Our customers run their own lines of small lathes and presses, and their own fitters repair everything. They want a small six-axis robot arm to load those machines, and we expect to build 300 a year. It should carry 6 kg, with the load's centre up to 100 mm in front of the tool face, and reach 830 mm to the wrist centre. The base joint has to cover at least 300 degrees and reach 250 degrees a second. Parts must go back to the same place within 0.05 mm. Keep the arm under 65 kg, so it can be moved with a small hoist.

It bolts to tables that already have four M12 holes on a 210 mm square. Grippers fit ISO 9409-1-31.5-4-M5. The forearm needs four 4 mm air lines at 5 bar and twelve signals. Our existing 230 V cabinet holds the drives. There's dust and splashing, so IP54. Every joint must hold when the power goes. If the base joint overruns at full speed with the motors cut, I don't want a broken arm. A customer's fitter must be able to change a belt or a motor on site without pulling new wiring through the arm.

We need to build it for about €7,000 without the cabinet. We're a machining and assembly shop with four fitters for this job, and any tooling has to pay for itself within two years at that volume.

## Design

**What the stretched arm asks of the shoulder**

I start with the worst pose, the arm straight out and level. The load's centre is then 830 mm of reach, 93.5 mm of wrist and 100 mm of offset from the shoulder axis: 6 kg × 9.81 × 1.02 m = 60 N m. I estimate another 110 N m from the links' own weight, so axis 2 must hold about 170 N m before it accelerates anything. A size 32 strain wave reducer at 120:1 gives 178 N m rated and 455 peak. That is enough, but thin.

The elbow needs about 57 N m in the same pose, against 75 rated. At axis 5 the load takes 6 × 9.81 × 0.194 = 11.4 N m, about 12 with the wrist's own weight, against 15 rated.

I split the reach into 435 mm of upper arm and a forearm of 393 mm set 40 mm above the elbow axis. The diagonal of 393 and 40 is 395, which makes 830.

Planetary gearheads would be cheaper, but their backlash at 830 mm works against 0.05 mm. Strain wave units have practically none, and their crossed roller bearings carry the joints. Where a belt is needed it sits before the reducer, so its error is divided by 50 or 80.

**Drives on one side, wires on the other**

A single-sided arm would be slimmer. It would also hang each joint's sideways moment on one reducer bearing and leave the wiring to fight for the same side. I use forks at axes 2, 3 and 5. A reducer carries the near side and a ball bearing on a hollow stub the far one. At axis 2 the two bearings are about 144 mm apart. The harness passes through the stubs.

Axes 1 and 4 have no far side, so their reducers are hollow and their motors stand beside them on belts. Hollow direct motors would save the belts, but they are special parts and work against the €7,000. Ordinary servos from 50 to 750 W do the work, each with a spring brake that closes without power.

Motor 2 sits in line with its reducer, inside the upper arm's barrel, and its rear end reaches through the stub. Motor 6 sits in line in the wrist. Belts put motors 3 and 5 back from their joints, which keeps the weight inboard.

Axis 1 at 288 degrees/s is 48 rpm. Times 80 and the belt's 40:32, the motor turns at 4,800 rpm. Axis 5 is the fastest input, at the motors' limit of 6,500.

**Links that 300 a year can pay for**

The upper arm fills a block of 585 × 228 × 166 mm. Milled from solid, that is 60 kg of aluminium, most of it chips. Dies for pieces this size wouldn't pay back in two years. Sand casting in A356, aged to T6, needs only patterns and core boxes, and we mill the seats ourselves.

The process asks for about 1 degree of draft on the links, 3 mm inside corners and 2 mm of stock on machined faces. The main walls run from 6 to 9 mm. Strength doesn't set them: in the 132 × 124 beam, 455 N m over a section modulus of about 129,000 mm³ is 3.5 MPa, and the base stop's 8.5 kN at 125 mm gives about 8. A356-T6 stands about 60 in fatigue. Stiffness and filling the mould do.

The side covers are cast too. Drive hub, stubs and tool flange are turned from C45. Motor plates are laser-cut: 1 and 4 in bare aluminium, because they stand on cast posts and lead heat into the links, 3 and 5 in zinc-plated steel. The harness guide and the cable cassette are sintered in PA12, which needs no tool. The cable hood in the shoulder is the only piece that needs an injection mould of our own.

**Stopping a runaway base**

I estimate 225 J in the stretched, loaded arm at top speed. A rubber buffer with 6 mm of stroke would have to take it at 225 / 0.006 = 37.5 kN on average, too much for a cast lug. So the stop slips. A hardened stainless bar is clamped between two dry brake linings with 10.6 kN. At a friction of 0.4 on two faces it moves at 8.5 kN, and over 32 mm that takes 272 J. Afterwards it is jacked back.

Its screws are set by a test with a jack, because friction can't be trusted from a torque wrench. Axes 2, 3 and 5 get polyurethane buffers for a link whose brake has been released. Axes 4 and 6 are limited by the controller alone.

**Sixteen lines and five joints to cross**

The power, encoder, air, signal and earth lines that must cross come to 16 at axis 1 and 10 at axis 4. The axis 4 tube has an 18 mm bore, and its ten lines fill half of it. Slack loops put at least 500 mm between the clamps there, so 180 degrees of roll is 360 degrees a metre. The harness is clamped on both sides of axes 1 to 4, so no plug flexes there.

Motor 6 is the hard one, because its leads must cross axis 5 in a small space. A loose loop would rub. I wind two flat cables in a closed cassette instead: 2.25 turns at mid-travel, 1.9 to 2.6 over ±120 degrees. It plugs in and is changed as one piece.

Belts 1 and 4 run round pulleys that the harness passes through, so an endless belt can't come off an uncut loom. So modular connectors part the harness in the base and in the upper arm, and a third in the forearm frees motor 6.

**Building it and opening it again**

The fitters build from the base up. First come the stop, reducer 1 and its belt, then the shoulder and the lower loom, and only then the hood over it. The upper arm slides between the cheeks. Motor 2 goes in from the far side and the drive hub from the near side. Elbow, forearm and wrist follow, and covers go on last.

Each output has a pilot for centring and a diamond pin for angle. The pin is pressed into the link, hub or flange on the bench, so no press force passes through a reducer. Each stub has 0.4 mm of play in its seat and finds its centre in the bearing before it is tightened. Belted motors sit on slotted plates, pulled by a spring balance while their screws are tightened.

**Check against the brief**

- Payload and offset: for holding, met by estimate at axis 3 (57 of 75 N m) and axis 5 (12 of 15). At axis 2 about 170 of 178 rests on my estimate of the links' weight, so it's to be tested, and long holds at full stretch have little to spare. If the links' weights from the model take it past 178, they must get lighter.
- Reach: met, 830 mm.
- Base joint: met, 350 degrees and 288 degrees/s. The worst case for axis 5 is full reach, the load at its full 100 mm and the tool tilted 60 degrees up. At 250 degrees/s, swing and weight then ask (6 × 4.36² × 0.93 × 0.87 + 59 × 0.5) × 0.194 = 24 N m, inside its 29 peak but over its rating. At 288 it is 29 before the wrist's own weight, so such loads must swing slower.
- 0.05 mm: to be tested.
- Mass: not shown yet. My estimate of 59 kg is within a tenth of the 65 allowed, so the castings' weights must be added up before release.
- Table, tool face, air, signals and 230 V: met, with four 13.5 mm holes on a 210 mm square, four M5 on a 31.5 mm circle, four 4 mm lines for 5 bar, a 12-pole socket and 230 V servos.
- IP54: to be tested. Nitrile gaskets, O-rings and lip seals close the arm, and a greased felt ring closes the seam of axis 1.
- Holding without power: a brake on every motor; to be tested under load.
- Overrun with motors cut: 272 J against 225; to be tested. The cast lug's root must first be worked out for 8.5 kN, and thickened if it's too weak.
- Service without new wiring: to be tried. Belt 1 is reached from below, so the arm must come off its table. Motor 2 comes out only after the arm is slung, the loom there is unplugged and drawn aside, and stub and harness guide are off. Before belt or motor 3, 4 or 5 comes off, the link it drives must be slung, because the brake holds through the belt.
- €7,000, tooling payback and fitters' hours: not costed. Sand castings, stock servos, laser-cut plates and sintered cable parts serve them. The hood's mould is the tool I'd question first. Quotes and a timed first build have to settle all three.

One limit remains that the customer must know. With the forearm rolled more than 2 degrees, its rear corners would meet the upper arm, so the controller ends axis 3 at 58 degrees instead of 66. The forearm must be slung before that brake is released by hand.

design.py (build123d, millimetres) builds the pieces and their assembly, and ends with product, the parts list, where each made piece names the folder of its shop programs. Its other words: bodies: what moves as one, the first standing still; joins: how the copies of a body hold; joints: a tree, each at 0 in the pose drawn; couples: gears, screws, belts and cables; cables: drawn only; order: each copy with the way it comes from, and how far; show: about six seconds of the product at work; stands: false if it is held, hung or bolted down; mounted: what a wall, door or bench holds; yearly: how many are made in a year; spec: the ratings, loads, sizes and flows of such a product; drives: what moves each axis; tools: tool points with their payload. Part 1 of 5:

FILE: design.py
"""Mantis 830-A6: a six-axis industrial arm, 6 kg payload, 830 mm working radius.

Drives and belts lie on the -y side of each fork, the harness on the +y side.
Shoulder and base are drawn from the floor, the upper arm from axis 2, the elbow from
axis 3, the forearm along axis 4 and the wrist from the wrist centre.
"""

import math
from functools import cache
from typing import NamedTuple

from build123d import *


# ---------------------------------------------------------------- axes
AXIS2_Z = 420
ARM_LENGTH = 435
AXIS4_RISE = 40
WRIST_X = 393
FLANGE_X = 93.5
POSE = {1: 0, 2: -30, 3: 20, 4: 0, 5: -5, 6: 0}
RANGE = {1: (-175, 175), 2: (-90, 126), 3: (-201, 66), 4: (-180, 180), 5: (-120, 120), 6: (-360, 360)}
# Rolled, the forearm's rear corners meet the upper arm from 59 degrees of axis 3 on, before the buffer does. So the controller couples
# the two ranges, and the forearm is slung before the brake of axis 3 is released by hand.
ROLLED_BEYOND, AXIS3_ROLLED = 2, 58  # with axis 4 further than this from 0, axis 3 ends here
SPEED = {1: 288, 2: 240, 3: 415, 4: 421, 5: 487.5, 6: 765}

# ---------------------------------------------------------------- shop sizes
DRAFT = 1
STOCK = 2  # on faces and bores that are machined after casting
CAST_R = 3  # in the inside corners of castings
PRINT = 25  # how far a core stands out of its casting
FIT = 0.04  # off the shaft of a locating fit
LEAD_IN = 0.5
EDGE_BREAK = 0.4  # on the links' milled edges that a hand meets
GAP = 1.5  # between two links
PITCH = {3: 0.5, 4: 0.7, 5: 0.8, 6: 1, 8: 1.25, 10: 1, 12: 1, 16: 1.5}  # M10 to M16 are fine threads
CLEARANCE = {3: 3.4, 4: 4.5, 5: 5.5, 6: 6.6, 8: 9}
HEAD = {3: (5.5, 2.5), 4: (7, 3), 5: (8.5, 4), 6: (10, 5), 8: (13, 6)}  # ISO 4762: across, key
BUTTON = {3: (5.7, 1.65, 2), 4: (7.6, 2.2, 2.5), 5: (9.5, 2.75, 3), 6: (10.5, 3.3, 4)}  # ISO 7380: across, high, key
WASHER = {4: (4.3, 9, 0.8), 6: (6.4, 12, 1.6)}  # ISO 7089: bore, outside, thickness
END_WASHER = {3: (3.2, 12, 1), 5: (5.3, 20, 1.5), 6: (6.4, 25, 1.5)}  # DIN 522
KEY = {6: (2, 1), 8: (3, 1.4), 12: (4, 1.8), 14: (5, 2.3), 19: (6, 2.8)}  # DIN 6885: width, depth in the hub
END_THREAD = {6: 3, 8: 3, 12: 5, 14: 5, 19: 6}
BOSS_D = 14  # under an M4 screw
PIN_D, PIN_DEPTH, PIN_SPAN = 2, 2.5, 7  # zero holes across the seams of axes 2 to 6, for one two-pin gauge

# ---------------------------------------------------------------- base
FOOT, FOOT_T, FOOT_R = 250, 20, 12
BOLT_SQUARE, BOLT_HOLE, BOLT_SEAT = 210, 13.5, 26  # for M12 with an ISO 7089 washer
FOOT_DOWEL_X, FOOT_DOWEL_Y = 82, 110
FOOT_EDGE_HOLE_X = 60
BASE_D, BASE_H = 234, 214
BASE_WALL, DECK_T = 9, 14
BOX_X, BOX_W, BOX_H, BOX_Z = -159, 170, 188, 109
BOX_RIM = 15
HATCH_D, HATCH_SEAT_D, HATCH_DEPTH = 200, 226, 9
BOX_BLEND = 5
# The lug meets the stop just past each end of axis 1. The stop then slips between two dry brake linings (friction 0.4), clamped with about 10.6 kN.
# Its screws are set on a test: a jack must move the nose with 8.5 kN. Over the stroke that takes 272 J; the arm stretched out at full load
# and speed brings 225. The stop is jacked back afterwards
STOP_X, STOP_T, STOP_STROKE = -130, 20, 32
STOP_BAR, STOP_NOSE = (6, 118, 11), (6, 13, 22.5)  # reach to the near side, to the far side, height; thick, from, to
STOP_CLAMP_Y, STOP_SCREWS, STOP_LINING = 62, 20, (46, 1.5)  # middle of the clamp; between its screws; long, thick
STOP_SPRING = (6.4, 14, 1.5)  # DIN 6796 conical washer, pressed to 60% of its load
# The clamp's legs stand in two pockets and take the upper lining's drag into the base, so the screws are only pulled
STOP_CLAMP, STOP_CORNER = (30, 25, 6), 13  # wide, high, web; what is cut off its width where the lug passes
STOP_LEG, STOP_PLAY, STOP_POCKET = (3, 17), 0.4, (11, 6, 2.5)  # from and to, beyond the clamp's middle; wide, deep, corner radius
STOP_SUNK, STOP_PAD = 3, (40, 15)  # its seat in the box's roof; the roof under its clamp: wide, thick
MARK_W, MARK_LENGTH = 2, 10

# ---------------------------------------------------------------- shoulder
SKIRT_Z = BASE_H + GAP
FLARE_Z, FLARE_ANGLE = 248, 21
SHOULDER_R, SHOULDER_SPAN = 83, 53
SHOULDER_IN, SHOULDER_OUT = 85.5, 140
FLOOR_Z, FLOOR_FLAT, FLOOR_FALL, FLOOR_R, FLOOR_BLEND = 288, 59, 41, 25, 5  # beyond its flat the floor falls by so many degrees
LUG_X, LUG_W, LUG_ROOT_W, LUG_H = 130, 10, 15, 8
PLUG_SPOTS = [(50, 284, 111), (79, 251, 76)]  # x, z, y of the seat
PLUG_SEAT_D = 11
SHOULDER_WALL, SHOULDER_SEAT = 9, 95
WELL_D, WELL_Z, WELL_BOSS_D = 96, 274, 116
SHOULDER_CLIP_AT = (0, 108, 338)
# The beam lands on flat buffers less than a degree past each end of axis 2: on two behind, which take 55 J in 6 mm, and on one in front,
# which takes 20 J in the 5.4 mm before the beam meets the floor. The stretched arm's weight presses them in by under 0.8 mm
BUFFER_D, BUFFER_H, BUFFER_STUD = {2: 25, 3: 24}, {2: 15, 3: 24}, 8
FRONT_BUFFER_AT, FRONT_BUFFER_ANGLE = (122, -50), RANGE[2][1] + 0.3  # along the beam, and y
REAR_BUFFER_AT, BUFFER_POST_D = (-SHOULDER_R, 42, AXIS2_Z - 82), 28  # each on a cast post
BUFFER_SEAT_D, BUFFER_BOSS = 30, (40, 10)  # with room to bulge; the boss under the front seat: across, deep
BUFFER_BOSS_RUN, BUFFER_BOSS_R = 25, 4  # how far that boss runs on into the well's; its rim and their blend
WIPER_D, WIPER_W, WIPER_T, WIPER_REBATE = 226, 4, 5, 2.5  # felt between skirt and deck, squeezed by a fifth
SHOULDER_EARTH_AT = (48, 95.5, 348)
CABLE_WINDOW = (30, 28, FLOOR_Z + 16)  # wide, high, z
HOOD_D, HOOD_T, HOOD_R, HOOD_WALL, HOOD_Z = 112, 3, 36, 2.5, FLOOR_Z - 1
HOOD_GAP = 1.6  # to the cast faces, filled with sealant
HOOD_LEAN, HOOD_BLEND = 3, 1.5  # of the open end, where the mould shuts; between dome and flange

# ---------------------------------------------------------------- upper arm
BARREL_Y = SHOULDER_IN - GAP
BEAM_X, BEAM_Y, BEAM_R = 132, 124, 6
ARM_R, ARM_SPAN = 67, 200
ARM_IN, ARM_OUT = 68, 114
BARREL_BLEND, CHEEK_BLEND, CROTCH_BLEND = 10, 18, 3
MOTOR3_Z = ARM_LENGTH - ARM_SPAN
RAMP_ANGLE, RAMP_R = 90 - RANGE[3][1], 61  # a flat on the fork's crotch, parallel to the forearm at the end of axis 3
# A shallow scallop in each cheek's inner front edge lets the forearm's cast cover pass at the end of axis 3
SCALLOP_Z, SCALLOP_DEPTH, SCALLOP_R, SCALLOP_SLOPE = 288, 2.5, 150, 12
ARM_WALL, ARM_FLOOR, ARM_STUB_SEAT = 7, 76, 80
BARREL_BORE, WEB_T = 140, 15
ARM_PLUG_Z, ARM_CLIP_Z, ARM_EARTH_X = 301, 355, 35
ARM_BUFFER_AT = (-7, 0, 303)  # it meets the elbow just past both ends of axis 3

# ---------------------------------------------------------------- elbow
ELBOW_REAR, ELBOW_FRONT, ELBOW_CHIN, ELBOW_TOP = -62, 120, -43, 97
ELBOW_Y, ELBOW_CORNER, ELBOW_EDGE = 56, 32, 7
ELBOW_R, ELBOW_BOSS_Y = 66, ARM_IN - GAP
NECK_D, NECK_X, NECK_BLEND, BOSS_BLEND = 106, 158, 16, 6
ELBOW_WALL, ELBOW_BULKHEAD, ELBOW_SEAT_Y = 6, 110, -40
ELBOW_COVER_X, ELBOW_COVER_Z, ELBOW_COVER_SIZE = -50, 20, (96, 128)
ELBOW_EARTH_Z = 11
BELT_PORT, PULL_ROD = 6, 3  # threads: a plugged port in the chin, and the rod that passes it into the edge of motor plate 4

# ---------------------------------------------------------------- forearm
FORE_REAR = NECK_X + GAP
FORE_H, FORE_R, FORE_TAPER_X = 100, 46, 330
FORE_IN, FORE_OUT = 41, 58
COLLAR_X = 180
AIR_X, AIR_PITCH, AIR_D, AIR_H = 231, 12, 11, 15
FORE_SLOT_X, FORE_WALL, FORE_BULKHEAD = 316, 6, 174
ACCESS_D, USER_X = 62, 208
FORE_POST, FORE_CLIP_Z, FORE_EARTH_Z = (236, -31, 12), -7, -28  # x, the y of its face, across; it stands clear of the output screws
CLIP_PILLAR = (4, 20)  # thread, length
LEAD_PLUG_AT = (320, 17)  # x and z, for the lines to motor 6
WRIST_PAD, WRIST_PAD_Z = (30, 12, 4), 42  # they meet the wrist just past both ends of axis 5

# ---------------------------------------------------------------- wrist
WRIST_R, WRIST_Y = 45, FORE_IN - GAP
WRIST_NECK_D, WRIST_NECK_X = 78, 56.5
NOSE_D, NOSE_REAR, NOSE_FRONT = 80, 57, 77
FLANGE_D, FLANGE_STEP_X = 66, 85
TOOL_SPIGOT, TOOL_RECESS, TOOL_RECESS_DEPTH, TOOL_PCD = 40, 20, 6, 31.5  # ISO 9409-1-31.5-4-M5
WRIST_WALL, WRIST_SEAT_Y, WRIST_TUNNEL, MOTOR_SEAT_T = 6, -24, 46, 8

# ---------------------------------------------------------------- covers
COVER_RIM, COVER_WALL, COVER_SEAT = 6, 3.5, 4.5
COVER_OVERHANG = 2  # of the rim over the link's opening, for a full wall behind the screw notches
GASKET_T, GASKET_ROOM, GASKET_LIP = 2, 1.6, 2  # a cover's lip sets the squeeze, a flat plate's screws do at 1.4 N m
CROWN_HOLE_X = 13
PANEL_T = 4  # connector plate and bottom plate


class Cover(NamedTuple):
    """A crowned cover. Its spine runs along y from start to end, with the rim face on z = 0."""
    half: float
    start: float
    end: float
    rise: float
    land: float
    screw: int
    notch: float
    screws: list
    crown_holes: float = None
    crown_boss: float = 6


def pairs(*spots):
    return [(side * x, y) for x, y in spots for side in (-1, 1)]


def polar(r, angle, y=0):
    return r * math.cos(math.radians(angle)), y + r * math.sin(math.radians(angle))


def ring(pcd, count, start=None):
    """Points on a bolt circle; unless start is given, none lies on the +x axis."""
    start = 180 / count if start is None else start
    return [polar(pcd / 2, start + 360 * k / count) for k in range(count)]


SHOULDER_SCREW_R, ARM_SCREW_R, FORE_SCREW_R = 76.5, 60, 40.5
SHOULDER_COVER = Cover(SHOULDER_R, -SHOULDER_SPAN, 0, 17, 13, 4, 10, [(0, SHOULDER_SCREW_R), *pairs(
    polar(SHOULDER_SCREW_R, 30), (SHOULDER_SCREW_R, -40), polar(SHOULDER_SCREW_R, -50, -SHOULDER_SPAN))], -SHOULDER_SPAN / 2)
ARM_COVER = Cover(ARM_R, -ARM_SPAN, 0, 11, 13, 4, 10, pairs(
    polar(ARM_SCREW_R, 55), *[(ARM_SCREW_R, -ARM_SPAN / 2 + 75 * k) for k in (-1, 0, 1)], polar(ARM_SCREW_R, -55, -ARM_SPAN)), -ARM_SPAN / 2)
FORE_COVER = Cover(FORE_H / 2, FORE_REAR - WRIST_X, 0, 7, 11.5, 3, 8, pairs(
    (44, -225), (44, -158), (44, -65), polar(FORE_SCREW_R, 22)), -98, 4)
ELBOW_COVER = Cover(ELBOW_COVER_SIZE[0] / 2, -ELBOW_COVER_SIZE[1] / 2, ELBOW_COVER_SIZE[1] / 2, 5, 11, 3, 8,
                    pairs((42.5, -45), (42.5, 0), (42.5, 45)))


# ---------------------------------------------------------------- drives, all
class Unit(NamedTuple):
    """A strain wave unit. Depths count from the output face, which lies on z = 0."""
    size: int
    ratio: int
    output: float  # diameters of output ring, body, flange and input pilot
    body: float
    flange: float
    pilot: float
    stand: float  # depths of body, bearing end, flange front, flange back and pilot end
    race: float
    front: float
    back: float
    end: float
    out_bolts: tuple  # circle, count, thread, and the first angle unless it is half a step
    bolts: tuple
    dowel: tuple  # diameter, radius
    grams: int
    bore: float = 0  # through the output
    shaft: float = 0  # the end of its input shaft
    seat: float = 0  # depth at which the pulley bears
    recess: float = 0  # free depth in the toothed ring, for the spigot of an input cover
    hollow: tuple = ()  # input collar, its spigot, bolt circle, thread
    pillars: tuple = ()  # radius, angle, thread, length

    @property
    def ring_bore(self):
        return 2.5 * self.size + 1.2


# Units 5 and 6 are of the flat series, whose size 17 bears 15 / 29 N m at 80:1 and 11 / 23 N m at 50:1
UNIT = {
    1: Unit(32, 80, 100, 122, 147, 118, 6, 22, 36, 48, 64, (84, 12, 6), (134, 12, 5), (6, 42), 4500, bore=36, seat=76.5,
            hollow=(56, 39, 48, 4), pillars=(48, 55, 6, 55)),
    2: Unit(32, 120, 96, 113, 138, 104, 3, 18, 36, 48, 51, (68, 8, 8), (125, 12, 6), (6, 34), 3200, bore=26),
    3: Unit(25, 80, 70, 86, 107, 0, 4, 18, 36, 48, 48, (46, 8, 6), (96, 8, 5), (5, 23), 1550, shaft=12, seat=58, recess=2),
    4: Unit(20, 50, 64, 77, 95, 72, 5, 16, 30, 40, 52, (52, 8, 4), (86, 8, 4), (4, 26), 1380, bore=21, seat=61.5,
            hollow=(36, 23, 29, 3), pillars=(29, 55, 4, 50)),
    5: Unit(17, 80, 46, 54, 70, 0, 3, 11, 19, 26.5, 26.5, (27, 8, 3), (62, 8, 3, 0), (3, 18), 460, shaft=6, seat=29.5, recess=3.5),
    6: Unit(17, 50, 53, 70, 70, 52, 6, 13, 6, 24.5, 26.5, (47, 6, 3, 0), (63, 8, 3), (3, 16), 460, bore=11),
}
OUTPUT_AT = {1: 262, 2: -83, 3: -48, 4: 164, 5: -28, 6: 77.5}  # the output face, along its axis
# Each output is clocked by a diamond pin, which leaves the centring to the pilot. It is pressed into the link, hub or flange on the bench,
# with retaining compound, and slides into the unit, so no press force goes through the unit's bearing
DIAMOND_LAND, DIAMOND_PLAY, DIAMOND_SHORT = 1, 0.01, 0.5  # its two lands; of its head, g6; off the floor of the unit's hole
DIAMOND_SHANK = {3: 0.012, 4: 0.02, 5: 0.02, 6: 0.02}  # over its size, at the upper limit of ISO 286 p6
UNIT_O_RING = {2: (108, 2), 3: (70, 2), 5: (48, 1.5), 6: (55, 1.5)}  # bore, cord
MOTOR_CORD, MOTOR_GROOVE = 1.5, (4, 1.2)  # the O-ring round the pilot of a coaxial motor; its counterbore: over the pilot, deep


class Servo(NamedTuple):
    """A servo motor. Its mounting face lies on z = 0 and its shaft points to +z."""
    watts: int
    frame: float
    pilot: float
    pcd: float
    screw: int
    flange: float
    shaft: int
    reach: float
    shoulder: float
    stator: float
    brake: float
    encoder: float
    grams: int


SERVO_750 = Servo(750, 80, 70, 90, 6, 9, 19, 35, 4, 70, 32, 26, 2900)
SERVO_400 = Servo(400, 60, 50, 70, 5, 7, 14, 30, 4, 66, 30, 22, 1600)
SERVO_150 = Servo(150, 40, 30, 46, 4, 5, 8, 25, 3, 66, 26, 18, 740)
SERVO_100 = Servo(100, 40, 30, 46, 4, 5, 8, 25, 3, 54, 26, 18, 620)
SERVO_50 = Servo(50, 40, 30, 46, 4, 5, 8, 16, 3, 36, 24, 18, 480)
SERVO = {1: SERVO_750, 2: SERVO_750, 3: SERVO_400, 4: SERVO_150, 5: SERVO_100, 6: SERVO_50}
SERVO_PILOT_H = 3


class Belt(NamedTuple):
    """A stage of GT belt, whose round teeth fill their grooves, with the width of its pulleys and the thickness of its motor plate."""
    pitch: int
    width: float
    face: float
    small: int
    large: int
    length: float
    plate: float
    pull: int  # N on the motor plate, which sets the tension

    @property
    def centres(self):
        free = self.length - self.pitch * (self.small + self.large) / 2
        step = self.pitch * (self.large - self.small) / math.pi
        return (free + math.sqrt(free ** 2 - 2 * step ** 2)) / 4

    @property
    def profile(self):
        return GT[self.pitch]

    def outside(self, teeth):
        return self.pitch * teeth / math.pi - 2 * self.profile.cord


class Profile(NamedTuple):
    """A belt's section, from the pulley's rim: to the cord, the back, the tooth's tip; the tooth's radius; the pulley's flanges."""
    cord: float
    back: float
    tooth: float
    r: float
    lip: float
    flange: float


GT = {5: Profile(0.57, 1.88, 1.93, 1.5, 2.5, 1.5), 3: Profile(0.38, 1.27, 1.14, 0.9, 2, 1)}
BELT = {1: Belt(5, 15, 17, 32, 40, 340, 8, 220), 3: Belt(5, 12, 14, 30, 30, 550, 6, 160),
        4: Belt(3, 9, 10, 25, 40, 201, 5, 80), 5: Belt(3, 6, 7, 30, 30, 339, 5, 55)}
PULLEY_PROUD = 0.5
TENSION_TRAVEL = 3
PLATE_SCREWS = {1: (6, pairs((54, 16), (70, 44))), 3: (5, pairs((42, -18), (42, 18))),  # thread, places
                4: (4, pairs((27, -11), (27, 11))), 5: (4, pairs((31.5, -10), (31.5, 10)))}
POST_D = {1: 22, 4: BOSS_D}  # cast posts carry plates 1 and 4, and lead their motors' heat into the links: about 2 and 1.5 W/K
BASE_EARTH_AT = (-78, 80)  # on a fifth post, beside plate 1


class Bearing(NamedTuple):
    name: str
    inner: float
    outer: float
    width: float
    grams: float

    @property
    def seat(self):
        return self.outer - (0.02 if self.outer > 40 else 0.01)  # N7; M7 for the small ones

    @property
    def journal(self):
        return self.inner + 0.005  # k5, where the inner ring turns

    @property
    def lands(self):
        """The outside of the inner ring and the inside of the outer ring."""
        section = 0.28 * (self.outer - self.inner)
        return self.inner + section, self.outer - section


class SnapRing(NamedTuple):
    """A flat snap ring for bores, type SB."""
    t: float
    wide: float
    groove: float
    land: float


class Input(NamedTuple):
    """A belted input shaft runs in its cover and in the output flange, so that no belt pull reaches the wave generator.
    The cover's bearing locates it, between lip and snap ring and between shoulder and pulley; the pilot bearing floats in its pocket."""
    cover: Bearing
    pilot: Bearing
    lip: float  # of the cover, over its bearing
    flange: float  # of the cover, under the screws
    snap: SnapRing

    @property
    def collar(self):
        """The cover's collar that holds the snap ring: across, and how far it reaches into the cam's dish."""
        return self.cover.outer + 5, self.snap.t + SNAP_PLAY + self.snap.land


INPUT = {3: Input(Bearing("6002", 15, 32, 9, 30), Bearing("6900", 10, 22, 6, 9), 2, 3, SnapRing(1.5, 2.3, 32.8, 1.4)),
         5: Input(Bearing("688", 8, 16, 5, 4), Bearing("685", 5, 11, 5, 2), 1, 2, SnapRing(1.2, 1.75, 16.5, 1.2))}
SNAP_PLAY, PILOT_PLAY = 0.1, 0.02  # over the ring's thickness; over the pilot bearing's outside


class Stub(NamedTuple):
    """A hollow stub and the bearing that runs on it. The unit locates the joint: the inner ring floats along the stub,
    and the stub finds its own centre in the bearing before its screws are tightened."""
    bearing: Bearing
    bore: float
    pilot: float
    length: float  # from the flange to the bearing
    flange: float
    flange_t: float
    bolts: tuple

    @property
    def reach(self):
        return self.length + self.bearing.width


STUB = {2: Stub(Bearing("6822", 110, 140, 16, 500), 103, 116, 13, 138, 7, (126, 6, 5, 0)),  # motor 2 passes its bore
        3: Stub(Bearing("6812", 60, 78, 10, 100), 52, 64, 15, 88, 5, (77, 6, 4, 0)),
        5: Stub(Bearing("6807", 35, 47, 7, 30), 29, 38, 9, 56, 3, (48, 4, 3))}
STUB_PLAY = 0.4
BEARING_FLOAT = 0.5  # along the axis, at each bearing that doesn't locate
HUB_D, HUB_FLANGE_D, HUB_FLANGE_T, HUB_BOLTS, SPIGOT_H = 90, 128, 7, (110, 12, 6), 3
HUB_PORT = 16  # for grease, and for the screw that holds motor 2 in its wave generator


class Tube(NamedTuple):
    """A flanged tube that keeps the harness off a hollow input shaft."""
    d: float
    play: float
    bore: float
    length: float  # under the flange
    flange: float
    flange_t: float
    pcd: float

    @property
    def screws(self):
        return ring(self.pcd, 3)


TUBE = {1: Tube(35, 0.2, 31, 124, 56, 4, 46), 4: Tube(20, FIT, 18, 100, 36, 3, 28)}

# ---------------------------------------------------------------- what holds the harness, all
CLIP_BORE = {16: 20, 12: 17, 10: 15}  # by the count of lines, which fill 70% of it and press into its rubber
CLIP_T, CLIP_W, CLIP_TAB, CLIP_EAR = 2, 12, 1.2, 6  # band with its rubber; width; the two ends together; from the ring to the screw
PLUG_WALL, PLUG_LENGTH, PLUG_MATED, PLUG_EAR_T = 1, 30, 6, 2.5


class Connector(NamedTuple):
    """Columns and rows of modules, one for each line. The power modules bear the peak current of the largest motor behind them."""
    columns: int
    rows: int
    cell: float
    amps: int


CONNECTOR = {"Base": Connector(4, 4, 12, 16), "Arm": Connector(6, 2, 10, 8), "Wrist": Connector(2, 1, 10, 8)}


class Bracket(NamedTuple):
    """An angle on the pillars of a hollow unit. Its clip holds the harness in line with the axis, or on the leg's back, where a loop begins."""
    lines: int
    width: float
    foot: float  # how far it reaches from the axis
    inside: float  # from the axis to the leg
    leg: float
    clip: float  # along the leg
    plug: float = 0
    aside: float = 0  # of a clip on the back


BRACKET, BRACKET_T = {1: Bracket(16, 70, 48, CLIP_BORE[16] / 2 + CLIP_T, 88, 14, 76), 4: Bracket(12, 44, 30, 13, 24, 14, aside=33)}, 3
GUIDE_R, GUIDE_HALF, GUIDE_WALL, GUIDE_Y = (38, 48.5), 26, 2, (55, 109)  # a trough through the stub of axis 2, clear of stub and motor
GUIDE_SHELL, GUIDE_FOOT = (42, 122), (54, 123, 6)  # it is part of a shell round the motor's brake: radius, half angle, thickness
GUIDE_SCREWS, GUIDE_TIES = pairs((44.5, -22), (44.5, 22)), (61.2, 103)  # x and z; y
# Motor 6 is fed across axis 5 by a clock spring of two flat cables, which is changed as one plugged cassette; its leads don't flex.
# The coil has room for 1.8 turns unwound and 2.9 wound up, and works between 1.9 and 2.6, at a radius of 14.5 thicknesses or more.
RIBBON, RIBBON_TURNS = (1, 8), 2.25  # thick, wide; with axis 5 at 0
CUP_R, CUP_WALL, CUP_FLOOR, CUP_ROOM, CUP_LID = 29, 2, 3, 8.6, 1.5
CUP_TONGUE = 15  # the wall inside the spout's slot starts this far from the axis, where it is thick enough to print
CUP_SPOUT, CUP_SCREWS, CUP_SCREW_BOSS = (34, 8), [(36, -10), (36, 10)], 7  # long, wide; behind the axis, and z
SPOOL_D, SPOOL_NECK, SPOOL_PLAY = 28, 25, 0.3
SPOOL_FORK, SPOOL_WINDOW = (12, 27, 0.1), 25  # its two prongs: apart, up to this y, play; the half angle of the window for the flat cables
LEAD_PLUG_D, LEAD_PLUG_Y = 20, (32, 44, 61)  # the connector in the spool: plug's back, socket's mouth, socket's back
TIE_W, TIE_T = 3.6, 1.2
TERMINAL_T, TERMINAL_BARREL = 1, (6, 8)  # earth terminal: its ring or washer; its barrel, off centre and high
AIR_TAIL, AIR_COUPLING = 12, (10, 16)
USER_BODY, USER_TAIL = 10, 14  # under its flange: the threaded body, and the insert with its solder cups

# ---------------------------------------------------------------- connector plate, all
SOCKETS = {"Power": (48, -48, 34), "Encoder": (-48, -50, 34), "User": (52, 58, 18)}  # x, y, hole
SOCKET_FLANGE_T, SOCKET_GASKET_T, SOCKET_GASKET_ROOM = 3, 1, 0.8
BULKHEADS = [(x, y) for x in (46, 62) for y in (6, 24)]
EARTH_AT, BATTERY_AT, BATTERY_SIZE, BATTERY_EARS, BATTERY_LEADS = (0, -55), (7, 35), (29, 52), 46, (8, -18)
BATTERY_PAD, BATTERY_FOAM = 2, 3
BOARD_AT, BOARD_SIZE, BOARD_T, BOARD_HOLES, BOARD_SPACER = (-48, 27), (40, 94), 1.6, (32, 86), 5
BOARD_PLUGS = [(7, -33 + 9 * k) for k in range(6)]
BOARD_HEADER, BOARD_BATTERY_PLUG = (-12, -12), (-10, 30)


# ================================================================ planes and features
WAYS = {"+X": ((1, 0, 0), (0, 1, 0)), "-X": ((-1, 0, 0), (0, -1, 0)), "+Y": ((0, 1, 0), (-1, 0, 0)),
        "-Y": ((0, -1, 0), (1, 0, 0)), "+Z": ((0, 0, 1), (1, 0, 0)), "-Z": ((0, 0, -1), (1, 0, 0))}
SIDES = (-1, 1)


def face(way, at, centre=(0, 0, 0), turn=0):
    """The plane that looks toward way, at that coordinate, with its origin in line with centre."""
    z_dir, x_dir = WAYS[way]
    plane = Plane([at if n else c for n, c in zip(z_dir, centre)], x_dir, z_dir)
    return Plane(plane.location * Rot(0, 0, turn)) if turn else plane


def flank(side, y, centre=(0, 0, 0), turn=0):
    return face("+Y" if side > 0 else "-Y", side * y, centre, turn)


def flipped(z):
    return face("-Z", z, turn=180)


class Holes(NamedTuple):
    """Like holes, entering at a plane that looks out of the metal."""
    plane: Plane
    at: list
    d: float
    depth: float
    kind: str = "drilled"  # drilled, tapped, reamed, or flat for a spot face
    through: bool = False
    above: float = 0  # metal that stands over the plane

    @property
    def drill(self):
        return self.d - {"tapped": PITCH.get(self.d), "reamed": 0.2}.get(self.kind, 0)

    @property
    def drill_depth(self):
        return self.depth + {"tapped": 2.5 * PITCH.get(self.d, 0), "reamed": 1}.get(self.kind, 0)

    def places(self, grip=0):
        return [self.plane.location * Pos(x, y, grip) for x, y in self.at]


class Bore(NamedTuple):
    """Steps of (diameter, depth) from a plane, widest first; each mouth has a lead-in."""
    plane: Plane
    steps: list
    lead_in: float = LEAD_IN


def tapped(plane, at, d, depth, through=False):
    return Holes(plane, at, d, depth, "tapped", through)


def clear(plane, at, d, depth):
    return Holes(plane, at, CLEARANCE[d], depth, through=True)


def spot_faces(holes, d=BOSS_D):
    """The milled tops of the cast bosses that the holes go into."""
    return Holes(holes.plane, holes.at, d + 2, 0, "flat", above=STOCK)


def bolt_ring(bolts):
    return ring(*bolts[:2], *bolts[3:])


def turned(plane, corners, mode=Mode.ADD):
    """Revolves a profile of (diameter, height) corners about the plane's axis."""
    with BuildSketch(Plane(plane.origin, plane.x_dir, -plane.y_dir)) as profile:
        Polygon(*[(d / 2, h) for d, h in corners], align=None)
    revolve(profile.sketch, Axis(plane.origin, plane.z_dir), mode=mode)


def barrel(plane, d, start, end, mode=Mode.ADD):
    turned(plane, [(0, start), (d, start), (d, end), (0, end)], mode)


def bosses(holes, deep, d=BOSS_D):
    """Leaves a core open for a boss round each of the holes."""
    for place in holes.places():
        barrel(Plane(place), d, -deep, STOCK, Mode.SUBTRACT)


def prism(plane, sketch, start, end, mode=Mode.ADD, taper=0):
    extrude(plane.offset(start) * sketch, end - start, dir=plane.z_dir, taper=taper, mode=mode)


def cavity(plane, sketch, start, end, both=False):
    """A part of a core: a prism whose floor, or each end, is rounded."""
    with BuildPart() as body:
        prism(plane, sketch, start, end)
        ends = body.faces().sort_by(Axis(plane.origin, plane.z_dir))
        fillet([*ends[0].edges(), *(ends[-1].edges() if both else [])], CAST_R)
    add(body.part)


def disc(d):
    with BuildSketch() as outline:
        Circle(d / 2)
    return outline.sketch


def drill(*groups):
    for holes in groups:
        corners = [(0, holes.above), (holes.d, holes.above), (holes.d, -holes.depth)]
        if holes.through or holes.kind == "flat":
            corners.append((0, -holes.depth))
        else:
            if holes.drill < holes.d:
                corners += [(holes.drill, -holes.depth), (holes.drill, -holes.drill_depth)]
            corners.append((0, -holes.drill_depth - holes.drill / 2 * math.tan(math.radians(20))))
        with BuildPart() as tool:
            turned(Plane.XY, corners)
        add([tool.part.moved(place) for place in holes.places()], mode=Mode.SUBTRACT)


def bore(*bores):
    for plane, steps, lead_in in bores:
        corners, top = [(0, 0)], 0
        for d, depth in steps:
            corners += [(d + 2 * lead_in, -top), (d, -top - lead_in), (d, -depth)] if lead_in else [(d, -top), (d, -depth)]
            top = depth
        turned(plane, [*corners, (0, -top)], Mode.SUBTRACT)


def oblong(width, height, r, x=0, y=0):
    with BuildSketch() as outline:
        with Locations((x, y)):
            RectangleRounded(width, height, r) if r else Rectangle(width, height)
    return outline.sketch


def drafted(deep, wide, r=0, turn=0):
    """A section that is widest at its parting line, x = 0, and leans in from there."""
    end = wide / 2 - deep / 2 * math.tan(math.radians(DRAFT))
    with BuildSketch() as section:
        Polygon((deep / 2, -end), (deep / 2, end), (0, wide / 2), (-deep / 2, end), (-deep / 2, -end), (0, -wide / 2), align=None)
        if r:
            fillet([v for v in section.vertices() if abs(v.X) > 1], r)
    return section.sketch.rotate(Axis.Z, turn)


def cover_outline(cover, inset=0):
    with BuildSketch() as outline:
        if cover is FORE_COVER:
            half, r, corner = cover.half - inset, FORE_R - inset, FORE_TAPER_X - WRIST_X
            rear = cover.start + inset if inset < cover.land else FORE_BULKHEAD - WRIST_X + inset - cover.land
            lean = math.degrees(math.atan2(half, -corner) - math.asin(r / math.hypot(half, corner)))
            x, y = polar(r, lean)
            with BuildLine():
                Polyline((-x, y), (-half, corner), (-half, rear), (half, rear), (half, corner), (x, y))
                ThreePointArc((x, y), (0, r), (-x, y))
            make_face()
            fillet(outline.vertices().group_by(Axis.Y)[0], 10 if inset >= cover.land else 5 - inset)
        elif cover is ELBOW_COVER:
            RectangleRounded(2 * (cover.half - inset), cover.end - cover.start - 2 * inset, 17 - inset)
        else:
            with Locations((0, (cover.start + cover.end) / 2)):
                SlotCenterToCenter(cover.end - cover.start, 2 * (cover.half - inset), rotation=90)
    return outline.sketch


def cover_holes(cover, plane):
    return tapped(plane, cover.screws, cover.screw, 2 * cover.screw + 1)


# ---------------------------------------------------------------- where the drives sit, each in its own link
AT_AXIS2, AT_AXIS3, AT_MOTOR3 = (0, 0, AXIS2_Z), (0, 0, ARM_LENGTH), (0, 0, MOTOR3_Z)
AT_AXIS4, AT_AXIS5, AT_BOX = (0, 0, AXIS4_RISE), (WRIST_X, 0, 0), (0, 0, BOX_Z)
UNIT_PLANE = {1: face("+Z", OUTPUT_AT[1], turn=-90), 2: face("-Y", OUTPUT_AT[2]), 3: face("+Y", OUTPUT_AT[3], AT_AXIS3),
              4: face("+X", OUTPUT_AT[4], AT_AXIS4), 5: face("+Y", OUTPUT_AT[5], AT_AXIS5), 6: face("+X", OUTPUT_AT[6])}
OUTPUT_PLANE = {1: UNIT_PLANE[1], 2: face("-Y", OUTPUT_AT[2], AT_AXIS2), 3: face("+Y", OUTPUT_AT[3]),
                4: face("+X", OUTPUT_AT[4]), 5: face("+Y", OUTPUT_AT[5]), 6: UNIT_PLANE[6]}


def motor_face(axis):
    """Where a belted motor's face lies, so that its pulley is in line with the unit's."""
    unit, reach = UNIT[axis], SERVO[axis].reach + PULLEY_PROUD
    return OUTPUT_AT[axis] - unit.seat - (reach if unit.hollow else BELT[axis].face - reach)


MOTOR5_X = WRIST_X - BELT[5].centres
WEB_Y = OUTPUT_AT[2] + UNIT[2].back
MOTOR_SEAT_X = OUTPUT_AT[6] - UNIT[6].back - MOTOR_SEAT_T
PLATE_PLANE = {1: face("+Z", motor_face(1), (-BELT[1].centres, 0, 0), -90), 2: face("-Y", WEB_Y + WEB_T),
               3: face("-Y", motor_face(3), AT_MOTOR3), 4: face("+X", motor_face(4), (0, 0, AXIS4_RISE - BELT[4].centres)),
               5: face("-Y", motor_face(5), (MOTOR5_X, 0, 0), -90), 6: face("+X", MOTOR_SEAT_X)}
PLUG_TURN = {1: 90, 2: -90, 3: -90, 4: 90, 5: -90, 6: 90}
FORE_STUB_SEAT = UNIT[5].front - OUTPUT_AT[5]
STUB_PLANE = {2: flank(1, SHOULDER_SEAT, AT_AXIS2), 3: flank(1, ARM_STUB_SEAT, AT_AXIS3), 5: flank(1, FORE_STUB_SEAT, AT_AXIS5)}


def corners_of(x, y):
    return pairs((x, -y), (x, y))


def pillar_spots(axis):
    return pairs(polar(*UNIT[axis].pillars[:2]))


def post_holes(axis):
    d, at = PLATE_SCREWS[axis]
    return tapped(Plane(PLATE_PLANE[axis].location * flipped(BELT[axis].plate).location), at, d, 2.25 * d)


def clip_ear(lines):
    return CLIP_BORE[lines] / 2 + CLIP_T + CLIP_EAR


def clip_hole(plane, lines, depth=8, through=False):
    """The screw of a clip whose lines run along the plane's y axis."""
    return tapped(plane, [(clip_ear(lines), 0)], 4, depth, through)


def plug_ears(name):
    return pairs((CONNECTOR[name].columns * CONNECTOR[name].cell / 2 + PLUG_WALL + 4, -PLUG_MATED))


def zero_hole(way, skin, seam, along, side):
    """One of a joint's two zero holes. With the axis at 0 they lie in line, on either side of the seam."""
    return Holes(face(way, skin, Vector(seam) + Vector(WAYS[along][0]) * side * PIN_SPAN / 2), [(0, 0)], PIN_D, PIN_DEPTH, above=1)


def dowel_hole(axis, plane):
    d, r = UNIT[axis].dowel
    return Holes(plane, [(r, 0) if axis == 1 else (0, r)], d, d + 1, "reamed")


# ================================================================ base
DECK, SOLE, BOX_FACE = face("+Z", BASE_H), face("-Z", 0), face("-X", BOX_X, AT_BOX)
FOOT_BOLTS = corners_of(BOLT_SQUARE / 2, BOLT_SQUARE / 2)
STOP_SEAT = face("+Z", BOX_Z + BOX_H / 2 - STOP_SUNK, (STOP_X, 0, 0), 90)
STOP_TRACK, STOP_TRACK_R = (-STOP_BAR[0] - STOP_STROKE, BOX_W / 2 + 10), 4  # between the centres of the seat's round corners
STOP_LEGS = [(STOP_CLAMP_Y + sum(STOP_LEG) / 2, side * (STOP_CLAMP[0] + STOP_T + STOP_PLAY) / 4) for side in SIDES]
STOP_POCKET_LENGTH = STOP_LEG[1] - STOP_LEG[0] + STOP_PLAY
BASE_EARTH = post_holes(1).plane
PANEL_CORNER_RISE = 81  # from the plate's middle to its corner screws, so that their holes stay under the pockets of the stop's clamp
PANEL_SCREWS = [*corners_of((BOX_W - BOX_RIM) / 2, PANEL_CORNER_RISE), *pairs(((BOX_W - BOX_RIM) / 2, 0)),
                (0, (BOX_H - BOX_RIM) / 2 - 1), (0, 1 - (BOX_H - BOX_RIM) / 2)]
BASE_BORES = {"hatch seat": Bore(SOLE, [(HATCH_SEAT_D, HATCH_DEPTH)]), "unit pilot": Bore(DECK, [(UNIT[1].pilot, DECK_T)])}
BASE_HOLES = {
    "floor bolts": Holes(SOLE, FOOT_BOLTS, BOLT_HOLE, FOOT_T + 2, through=True),
    "foot dowels": Holes(SOLE, [(FOOT_DOWEL_X, side * FOOT_DOWEL_Y) for side in SIDES], 8, FOOT_T + 2, "reamed", True),
    "hatch screws": tapped(SOLE.offset(-HATCH_DEPTH), ring(HATCH_D + 14, 6, 0), 4, 8),
    "bolt seats": Holes(face("+Z", FOOT_T - 1), FOOT_BOLTS, BOLT_SEAT, 0, "flat", above=4),
    "unit screws": tapped(DECK, bolt_ring(UNIT[1].bolts), 5, 10),
    "stop screws": tapped(STOP_SEAT, [(STOP_CLAMP_Y + side * STOP_SCREWS / 2, 0) for side in SIDES], 6, STOP_PAD[1], True),
    "post seats": spot_faces(post_holes(1)._replace(at=[*PLATE_SCREWS[1][1], BASE_EARTH_AT]), POST_D[1]),
    "post screws": post_holes(1),
    "earth screw": tapped(BASE_EARTH, [BASE_EARTH_AT], 4, 6),
    "plate screws": tapped(BOX_FACE, PANEL_SCREWS, 4, 9),
    "edge holes": tapped(flank(-1, FOOT / 2), pairs((FOOT_EDGE_HOLE_X, FOOT_T / 2)), 5, 10),
}


def zero_mark(plane):
    """The tick by which axis 1 is zeroed: a half-round groove that runs out at the seam."""
    return Holes(plane, [(0, -BASE_D / 2 * plane.z_dir.Z)], MARK_W, MARK_LENGTH, "flat")


@cache
def base_skin(stock=0):
    ridge = FOOT / 2 * math.tan(math.radians(DRAFT))
    with BuildPart() as skin:
        prism(Plane.XY, drafted(FOOT, FOOT, FOOT_R, 90), -stock, 2 * FOOT_T)
        prism(Plane.YZ, drafted(FOOT + 2, 2 * (FOOT_T + ridge)), -FOOT, FOOT, Mode.INTERSECT)
        with BuildSketch(Plane.XZ):
            Polygon((0, 1), (FOOT / 2 - 1, 1), (FOOT / 2 - 1, FOOT_T - 1), (BASE_D / 2, FOOT_T - 1), (BASE_D / 2, BASE_H + stock), (0, BASE_H + stock), align=None)
            fillet(vertices().sort_by_distance((BASE_D / 2, FOOT_T - 1))[0], 6.5)
        revolve()
        prism(BOX_FACE, drafted(BOX_W, BOX_H, 4), BOX_X, stock)
        fillet([e for e in skin.edges(Select.NEW).filter_by(Axis.Z) if e.length > BOX_H / 2], BOX_BLEND)
    return skin.part


@cache
def base_room():
    with BuildPart() as room:
        barrel(Plane.XY, BASE_D - 2 * BASE_WALL, FOOT_T, BASE_H - DECK_T)
        fillet(room.edges().filter_by(GeomType.CIRCLE), 5)
        cavity(BOX_FACE, oblong(BOX_W - 2 * BASE_WALL, BOX_H - 2 * BASE_WALL - 1, 8), BOX_X, -BOX_RIM, True)
        prism(BOX_FACE, drafted(BOX_W - 2 * BOX_RIM, BOX_H - 2 * BOX_RIM, 8), -2 * BOX_RIM, PRINT)
        barrel(Plane.XY, HATCH_D, -PRINT, 2 * FOOT_T)
        barrel(DECK, UNIT[1].pilot - 2 * STOCK, -2 * DECK_T, PRINT)
        prism(STOP_SEAT, oblong(STOP_LINING[0], STOP_PAD[0], 0, STOP_CLAMP_Y, -4), -STOP_PAD[1], 0, Mode.SUBTRACT)
        bosses(BASE_HOLES["post seats"], BASE_H - BASE_EARTH.origin.Z, POST_D[1])
    return room.part


def stop_track():
    return oblong(STOP_TRACK[1] - STOP_TRACK[0] + 2 * STOP_TRACK_R, STOP_T + 2, STOP_TRACK_R, sum(STOP_TRACK) / 2)


def make_base():
    with BuildPart() as base:
        add(base_skin())
        add(base_room(), mode=Mode.SUBTRACT)
        prism(STOP_SEAT, stop_track(), 0, STOP_SUNK + 1, Mode.SUBTRACT)
        wide, deep, r = STOP_POCKET
        for leg in STOP_LEGS:
            prism(STOP_SEAT, oblong(STOP_POCKET_LENGTH, wide, r, *leg), -deep, STOP_SUNK + 1, Mode.SUBTRACT)
        bore(*BASE_BORES.values())
        drill(*BASE_HOLES.values(), zero_mark(DECK))
    return base.part


# ================================================================ shoulder
SKIRT = face("-Z", SKIRT_Z)
SHOULDER_FACE = {side: flank(side, SHOULDER_OUT, AT_AXIS2) for side in SIDES}
SHOULDER_PILOT_Z = OUTPUT_AT[1] - UNIT[1].stand + 2
SHOULDER_POCKET_D = STUB[2].flange + 1
SHOULDER_CLIP = clip_hole(flank(1, SHOULDER_CLIP_AT[1], SHOULDER_CLIP_AT), 16)
REAR_BUFFERS = tapped(face("+Z", REAR_BUFFER_AT[2]), [(REAR_BUFFER_AT[0], side * REAR_BUFFER_AT[1]) for side in SIDES], 6, BUFFER_STUD + 1)
FRONT_BUFFER_TILT = FRONT_BUFFER_ANGLE - 90
FRONT_BUFFER = tapped(Plane(Pos(*AT_AXIS2) * Rot(0, FRONT_BUFFER_TILT, 0) * Pos(*FRONT_BUFFER_AT, -BEAM_X / 2 - BUFFER_H[2])), [(0, 0)], 6, BUFFER_BOSS[1], True)
PLUG_SEATS = {side: [Holes(flank(side, y), pairs((x, z)), PLUG_SEAT_D, 0, "flat", above=22) for x, z, y in PLUG_SPOTS] for side in SIDES}
PLUG_HOLES = {side: [tapped(seat.plane, seat.at, 6, 8) for seat in PLUG_SEATS[side]] for side in SIDES}
SHOULDER_EARTH = flank(1, SHOULDER_EARTH_AT[1], SHOULDER_EARTH_AT, -45)
SHOULDER_BORES = {
    "wiper rebate": Bore(SKIRT, [(WIPER_D, WIPER_REBATE)], 0),
    "boss face": Bore(face("-Z", SHOULDER_PILOT_Z - STOCK), [(WELL_BOSS_D + 4, STOCK)], 0),
    "unit pilot": Bore(face("-Z", SHOULDER_PILOT_Z), [(UNIT[1].output, OUTPUT_AT[1] - SHOULDER_PILOT_Z), (TUBE[1].d, WELL_Z - SHOULDER_PILOT_Z)]),
    "hood seat": Bore(face("+Z", FLOOR_Z), [(HOOD_D + 2, FLOOR_Z - HOOD_Z), (WELL_D, FLOOR_Z - WELL_Z)], 0),
    "hub face": Bore(flank(-1, SHOULDER_SEAT + 3 * STOCK, AT_AXIS2), [(HUB_FLANGE_D + 4, 3 * STOCK)], 0),
    "hub seat": Bore(flank(-1, SHOULDER_SEAT, AT_AXIS2), [(HUB_D, SHOULDER_SEAT - SHOULDER_IN)]),
    "stub face": Bore(STUB_PLANE[2].offset(3 * STOCK), [(SHOULDER_POCKET_D, 3 * STOCK)], 0),
    "stub seat": Bore(STUB_PLANE[2], [(STUB[2].pilot, SHOULDER_SEAT - SHOULDER_IN)]),
}

SHOULDER_HOLES = {
    "unit screws": clear(face("-Z", OUTPUT_AT[1]), bolt_ring(UNIT[1].out_bolts), 6, WELL_Z - OUTPUT_AT[1]),
    "dowel": dowel_hole(1, face("-Z", OUTPUT_AT[1])),
    "tube screws": tapped(face("+Z", WELL_Z), TUBE[1].screws, 3, 7),
    "hood screws": tapped(face("+Z", HOOD_Z), [polar(HOOD_D / 2 - 4, angle) for angle in (25, 155, 270)], 3, 6),
    "hub screws": tapped(flank(-1, SHOULDER_SEAT, AT_AXIS2), bolt_ring(HUB_BOLTS), 6, SHOULDER_SEAT - SHOULDER_IN, True),
    "stub screws": tapped(STUB_PLANE[2], bolt_ring(STUB[2].bolts), 5, SHOULDER_SEAT - SHOULDER_IN, True),
    "clip seat": spot_faces(SHOULDER_CLIP),
    "clip screw": SHOULDER_CLIP,
    "earth seat": Holes(SHOULDER_EARTH, [(0, 0)], BOSS_D + 2, 0, "flat", above=STOCK),
    "earth screw": tapped(SHOULDER_EARTH, [(0, 0)], 4, 5.5),
    "rear buffer seats": spot_faces(REAR_BUFFERS, BUFFER_POST_D),
    "rear buffer studs": REAR_BUFFERS,
    "front buffer seat": Holes(FRONT_BUFFER.plane, FRONT_BUFFER.at, BUFFER_SEAT_D, 0, "flat", above=BUFFER_H[2]),
    "front buffer stud": FRONT_BUFFER,
    "zero hole": zero_hole("-X", -SHOULDER_R, (0, SHOULDER_IN - GAP / 2, AXIS2_Z), "+Y", 1),
    "near cover screws": cover_holes(SHOULDER_COVER, SHOULDER_FACE[-1]),
    "far cover screws": cover_holes(SHOULDER_COVER, SHOULDER_FACE[1]),
}


def floor_outline(inset=0):
    """The shoulder's floor, seen from the side."""
    top, flat, (run, fall) = FLOOR_Z - inset, FLOOR_FLAT - inset * math.tan(math.radians(FLOOR_FALL / 2)), polar(185, FLOOR_FALL)
    with BuildSketch() as outline:
        Polygon((flat + run, top - fall), (flat, top), (-flat, top), (-flat - run, top - fall), align=None)
        fillet(outline.vertices().group_by(Axis.Y)[-1], FLOOR_R - inset)
    return outline.sketch


def flare(inset, bottom, top):
    d = BASE_D - 2 * inset
    turned(Plane.XY, [(0, bottom), (d, bottom), (d, FLARE_Z), (d + 2 * (top - FLARE_Z) * math.tan(math.radians(FLARE_ANGLE)), top), (0, top)])


@cache
def buffer_posts():
    """The posts of the rear buffers, as cast."""
    with BuildPart() as posts:
        for place in REAR_BUFFERS.places():
            barrel(Plane(place), BUFFER_POST_D, FLARE_Z - REAR_BUFFER_AT[2], STOCK)
    return posts.part


@cache
def shoulder_gap(inset=0, y=SHOULDER_IN):
    """The hollow between the cheeks."""
    with BuildSketch() as profile:
        with Locations((0, AXIS2_Z - 50)):
            Rectangle(BASE_D + 60, 2 * SHOULDER_R + 130)
        add(floor_outline(inset), mode=Mode.SUBTRACT)
    with BuildPart() as gap:
        prism(Plane.XZ, profile.sketch, -y, y)
        fillet([e for side in SIDES for e in gap.faces().sort_by(Axis.Y)[min(side, 0)].edges()], FLOOR_BLEND)
        if not inset:
            add(buffer_posts(), mode=Mode.SUBTRACT)
    return gap.part


@cache
def shoulder_skin(stock=0):
    foot = FLOOR_Z - (SHOULDER_R - FLOOR_FLAT) * math.tan(math.radians(FLOOR_FALL))
    with BuildSketch() as profile:
        add(floor_outline())
        with Locations((0, (AXIS2_Z + FLARE_Z) / 2)):
            Rectangle(2 * SHOULDER_R, AXIS2_Z - FLARE_Z)
        with Locations((0, AXIS2_Z)):
            Circle(SHOULDER_R)
        fillet([v for v in profile.vertices() if abs(v.Y - foot) < 0.1], 12)
    with BuildPart() as skin:
        flare(0, SKIRT_Z - stock, AXIS2_Z + SHOULDER_R + 1)
        prism(Plane.XZ, profile.sketch, -SHOULDER_OUT - stock, SHOULDER_OUT + stock, Mode.INTERSECT)
        barrel(face("-Y", 0, (0, 0, AXIS2_Z - SHOULDER_SPAN), -90), 2 * SHOULDER_R, -SHOULDER_OUT - stock, SHOULDER_OUT + stock)
        add(buffer_posts())
        with BuildSketch(Plane.YZ.offset(BASE_D / 2 - 2)):
            with Locations((0, SKIRT_Z - stock)):
                Rectangle(LUG_ROOT_W, 2.5 * LUG_H + stock, align=(Align.CENTER, Align.MIN))
        with BuildSketch(Plane.YZ.offset(LUG_X)):
            with Locations((0, SKIRT_Z - stock)):
                Rectangle(LUG_W, LUG_H + stock, align=(Align.CENTER, Align.MIN))
        loft()
    return skin.part


def floor_bosses():
    """The bosses of the well and of the front buffer. The arm's moment passes where they meet, so they join broadly and in a blend."""
    (across, deep), seat = BUFFER_BOSS, FRONT_BUFFER.plane
    with BuildPart() as pair:
        with BuildSketch(seat.offset(-deep)):
            with Locations((0, BUFFER_BOSS_RUN / 2)):
                SlotCenterToCenter(BUFFER_BOSS_RUN, across, rotation=90)
        extrude(amount=2 * across)
        fillet(pair.faces().sort_by(Axis(seat.origin, seat.z_dir))[0].edges(), BUFFER_BOSS_R)
        barrel(Plane.XY, WELL_BOSS_D, SHOULDER_PILOT_Z - STOCK, AXIS2_Z)
        fillet(pair.edges(Select.NEW), BUFFER_BOSS_R)
    return pair.part


@cache
def shoulder_room():
    pocket_floor = SHOULDER_SEAT + STOCK
    with BuildSketch() as profile:
        add(floor_outline(SHOULDER_WALL))
        with Locations((0, FLOOR_Z)):
            Rectangle(2 * (SHOULDER_R - SHOULDER_WALL), 100)
    with BuildPart() as room:
        flare(SHOULDER_WALL, SKIRT_Z - PRINT, AXIS2_Z)
        prism(Plane.XZ, profile.sketch, 16 - SHOULDER_OUT, SHOULDER_OUT - 16, Mode.INTERSECT)
        add(shoulder_gap(SHOULDER_WALL, pocket_floor), mode=Mode.SUBTRACT)
        add(floor_bosses(), mode=Mode.SUBTRACT)
        for side in SIDES:
            cavity(SHOULDER_FACE[side], cover_outline(SHOULDER_COVER, SHOULDER_COVER.land), pocket_floor - SHOULDER_OUT, PRINT)
            for seat in PLUG_SEATS[side]:
                for place in seat.places():
                    barrel(Plane(place), PLUG_SEAT_D + 6, -16, 20, Mode.SUBTRACT)
        bosses(SHOULDER_CLIP, SHOULDER_CLIP_AT[1] - SHOULDER_SEAT)
        for side, d in ((-1, HUB_D), (1, STUB[2].pilot)):
            barrel(flank(side, 0, AT_AXIS2), d - 2 * STOCK, SHOULDER_IN - 5, pocket_floor + 5)
        prism(flank(1, 0), oblong(*CABLE_WINDOW[:2], 13, 0, CABLE_WINDOW[2]), SHOULDER_IN - 6, pocket_floor + 10)
        barrel(Plane.XY, TUBE[1].d - 2 * STOCK, FLARE_Z, FLOOR_Z)
        barrel(Plane.XY, WELL_D - 2 * STOCK, WELL_Z + STOCK, FLOOR_Z + 5)
    return room.part


def make_shoulder():
    with BuildPart() as shoulder:
        add(shoulder_skin())
        add(shoulder_gap(), mode=Mode.SUBTRACT)
        add(shoulder_room(), mode=Mode.SUBTRACT)
        bore(*SHOULDER_BORES.values())
        drill(*SHOULDER_HOLES.values(), zero_mark(SKIRT))
        for side in SIDES:
            drill(*PLUG_SEATS[side], *PLUG_HOLES[side])
    return shoulder.part


# ================================================================ upper arm
ARM_FACE = {side: flank(side, ARM_OUT, AT_AXIS3) for side in SIDES}
BARREL_FACE = {side: flank(side, BARREL_Y) for side in SIDES}
ARM_POCKET_D = 2 * (ARM_R - ARM_COVER.land) + 1
ARM_UNIT_SEAT = UNIT[3].front - OUTPUT_AT[3]
ARM_PLUG = tapped(flank(1, ARM_STUB_SEAT, (0, 0, ARM_PLUG_Z)), plug_ears("Arm"), 3, 7)
ARM_CLIP = clip_hole(flank(1, ARM_STUB_SEAT, (0, 0, ARM_CLIP_Z)), 12)
ARM_EARTH = tapped(flank(1, ARM_STUB_SEAT, (ARM_EARTH_X, 0, ARM_CLIP_Z), -45), [(0, 0)], 4, 6)
ARM_BUFFER = tapped(face("+Z", ARM_BUFFER_AT[2], ARM_BUFFER_AT), [(0, 0)], 6, BUFFER_STUD + 1)
MOTOR2_SEAT = face("+Y", WEB_Y + WEB_T)
PILOT2_DEPTH = UNIT[2].end - UNIT[2].back + 0.5
ARM_BORES = {
    "unit 2 seat": Bore(BARREL_FACE[-1], [(BARREL_BORE, BARREL_Y + WEB_Y), (UNIT[2].pilot, BARREL_Y + WEB_Y + PILOT2_DEPTH),
                                          (SERVO[2].pilot, BARREL_Y + WEB_Y + WEB_T + STOCK)]),
    "unit 3 seat": Bore(ARM_FACE[-1], [(ARM_POCKET_D, ARM_OUT - ARM_UNIT_SEAT), (UNIT[3].body, ARM_OUT - ARM_IN)]),
    "motor plate seat": Bore(flank(-1, ARM_OUT, AT_MOTOR3), [(ARM_POCKET_D, ARM_OUT + motor_face(3))]),
    "bearing seat": Bore(BARREL_FACE[1], [(STUB[2].bearing.seat, BARREL_Y - SHOULDER_SEAT + STUB[2].reach)]),
    "motor 2 seat": Bore(MOTOR2_SEAT.offset(STOCK), [(SERVO[2].pcd + 26, STOCK), (SERVO[2].pilot + MOTOR_GROOVE[0], STOCK + MOTOR_GROOVE[1])], 0),
    "stub face": Bore(STUB_PLANE[3].offset(STOCK), [(STUB[3].flange + 8, STOCK)], 0),
    "stub seat": Bore(STUB_PLANE[3], [(STUB[3].pilot, ARM_STUB_SEAT - ARM_IN)]),
}
ARM_HOLES = {
    "unit 2 screws": tapped(face("-Y", WEB_Y), bolt_ring(UNIT[2].bolts), 6, WEB_T + STOCK, True),
    "motor 2 screws": tapped(face("-Y", WEB_Y + PILOT2_DEPTH), ring(SERVO[2].pcd, 4), 6, WEB_T + STOCK - PILOT2_DEPTH, True),
    "unit 3 screws": tapped(flank(-1, ARM_UNIT_SEAT, AT_AXIS3), bolt_ring(UNIT[3].bolts), 5, 11.5),
    "motor plate screws": tapped(PLATE_PLANE[3], PLATE_SCREWS[3][1], 5, 11),
    "stub screws": tapped(STUB_PLANE[3], bolt_ring(STUB[3].bolts), 4, 7),
    "plug seats": spot_faces(ARM_PLUG),
    "plug screws": ARM_PLUG,
    "clip seat": spot_faces(ARM_CLIP),
    "clip screw": ARM_CLIP,
    "earth seat": spot_faces(ARM_EARTH),
    "earth screw": ARM_EARTH,
    "guide pillars": tapped(MOTOR2_SEAT, GUIDE_SCREWS, 4, 7.5),
    "buffer stud": ARM_BUFFER,
    "zero hole 2": zero_hole("-X", -SHOULDER_R, (0, BARREL_Y + GAP / 2, 0), "+Y", -1),
    "zero hole 3": zero_hole("-X", -ARM_R, (0, ARM_IN - GAP / 2, ARM_LENGTH), "+Y", 1),
    "near cover screws": cover_holes(ARM_COVER, ARM_FACE[-1]),
    "far cover screws": cover_holes(ARM_COVER, ARM_FACE[1]),
}


def cheek_scallop(side):
    edge = Pos(ARM_R, side * ARM_IN, SCALLOP_Z) * Rot(0, 0, side * SCALLOP_SLOPE)
    with BuildPart() as scallop:
        barrel(Plane(edge * Pos(0, side * (SCALLOP_DEPTH - SCALLOP_R), 0) * Rot(0, 90, 0)), 2 * SCALLOP_R, -ARM_R, ARM_WALL)
        prism(flank(side, ARM_IN, (ARM_R, 0, SCALLOP_Z)), oblong(SCALLOP_R, SCALLOP_R, 0), 0, ARM_WALL, Mode.INTERSECT)
    return scallop.part


@cache
def arm_gap():
    """The room of the elbow between the cheeks, over the barrel of motor 3."""
    with BuildPart() as crotch:
        barrel(face("-Y", 0, AT_MOTOR3, -90), 2 * ARM_R, -ARM_OUT, ARM_OUT)
        split(bisect_by=Plane(Pos(*AT_MOTOR3) * Rot(0, 90 - RAMP_ANGLE, 0)).offset(RAMP_R), keep=Keep.BOTTOM)
        barrel(ARM_BUFFER.plane, BUFFER_D[3], -ARM_WALL, 0)
    with BuildPart() as gap:
        prism(Plane.XZ, oblong(3 * ARM_R, ARM_SPAN + 2 * ARM_R, 0, 0, MOTOR3_Z + ARM_SPAN / 2 + ARM_R), -ARM_IN, ARM_IN)
        add(crotch.part, mode=Mode.SUBTRACT)
        fillet([e for end in (0, -1) for e in gap.faces().sort_by(Axis.Y)[end].edges() if e.center().Z > MOTOR3_Z and abs(e.center().X) < ARM_R and e.center().Z < ARM_LENGTH],
               CROTCH_BLEND)
        for side in SIDES:
            add(cheek_scallop(side))
    return gap.part


@cache
def arm_skin(stock=0):
    root = BEAM_Y / 2 - 2
    with BuildPart() as blend:
        with BuildSketch(Plane.XY.offset(MOTOR3_Z)):
            with Locations((0, -root - CHEEK_BLEND)):
                Rectangle(ARM_R + CHEEK_BLEND - 0.2, 2 * (root + CHEEK_BLEND), align=(Align.MIN, Align.MIN))
            with Locations(*[(ARM_R + CHEEK_BLEND - 0.2, side * (root + CHEEK_BLEND)) for side in SIDES]):
                Circle(CHEEK_BLEND, mode=Mode.SUBTRACT)
        revolve(axis=Axis(AT_MOTOR3, (0, 1, 0)))
        prism(Plane.XY, oblong(BEAM_X, 2 * ARM_OUT, 0), 0, MOTOR3_Z, Mode.INTERSECT)
    with BuildPart() as skin:
        barrel(face("-Y", 0, turn=-90), 2 * SHOULDER_R, -BARREL_Y - stock, BARREL_Y + stock)
        prism(Plane.XY, drafted(BEAM_X, BEAM_Y, BEAM_R), 0, MOTOR3_Z)
        fillet([e for e in skin.edges(Select.NEW) if e.center().Z < MOTOR3_Z / 2], BARREL_BLEND)
        prism(flank(-1, 0, AT_AXIS3), cover_outline(ARM_COVER), -ARM_OUT - stock, ARM_OUT + stock)
        add(blend.part)
    return skin.part
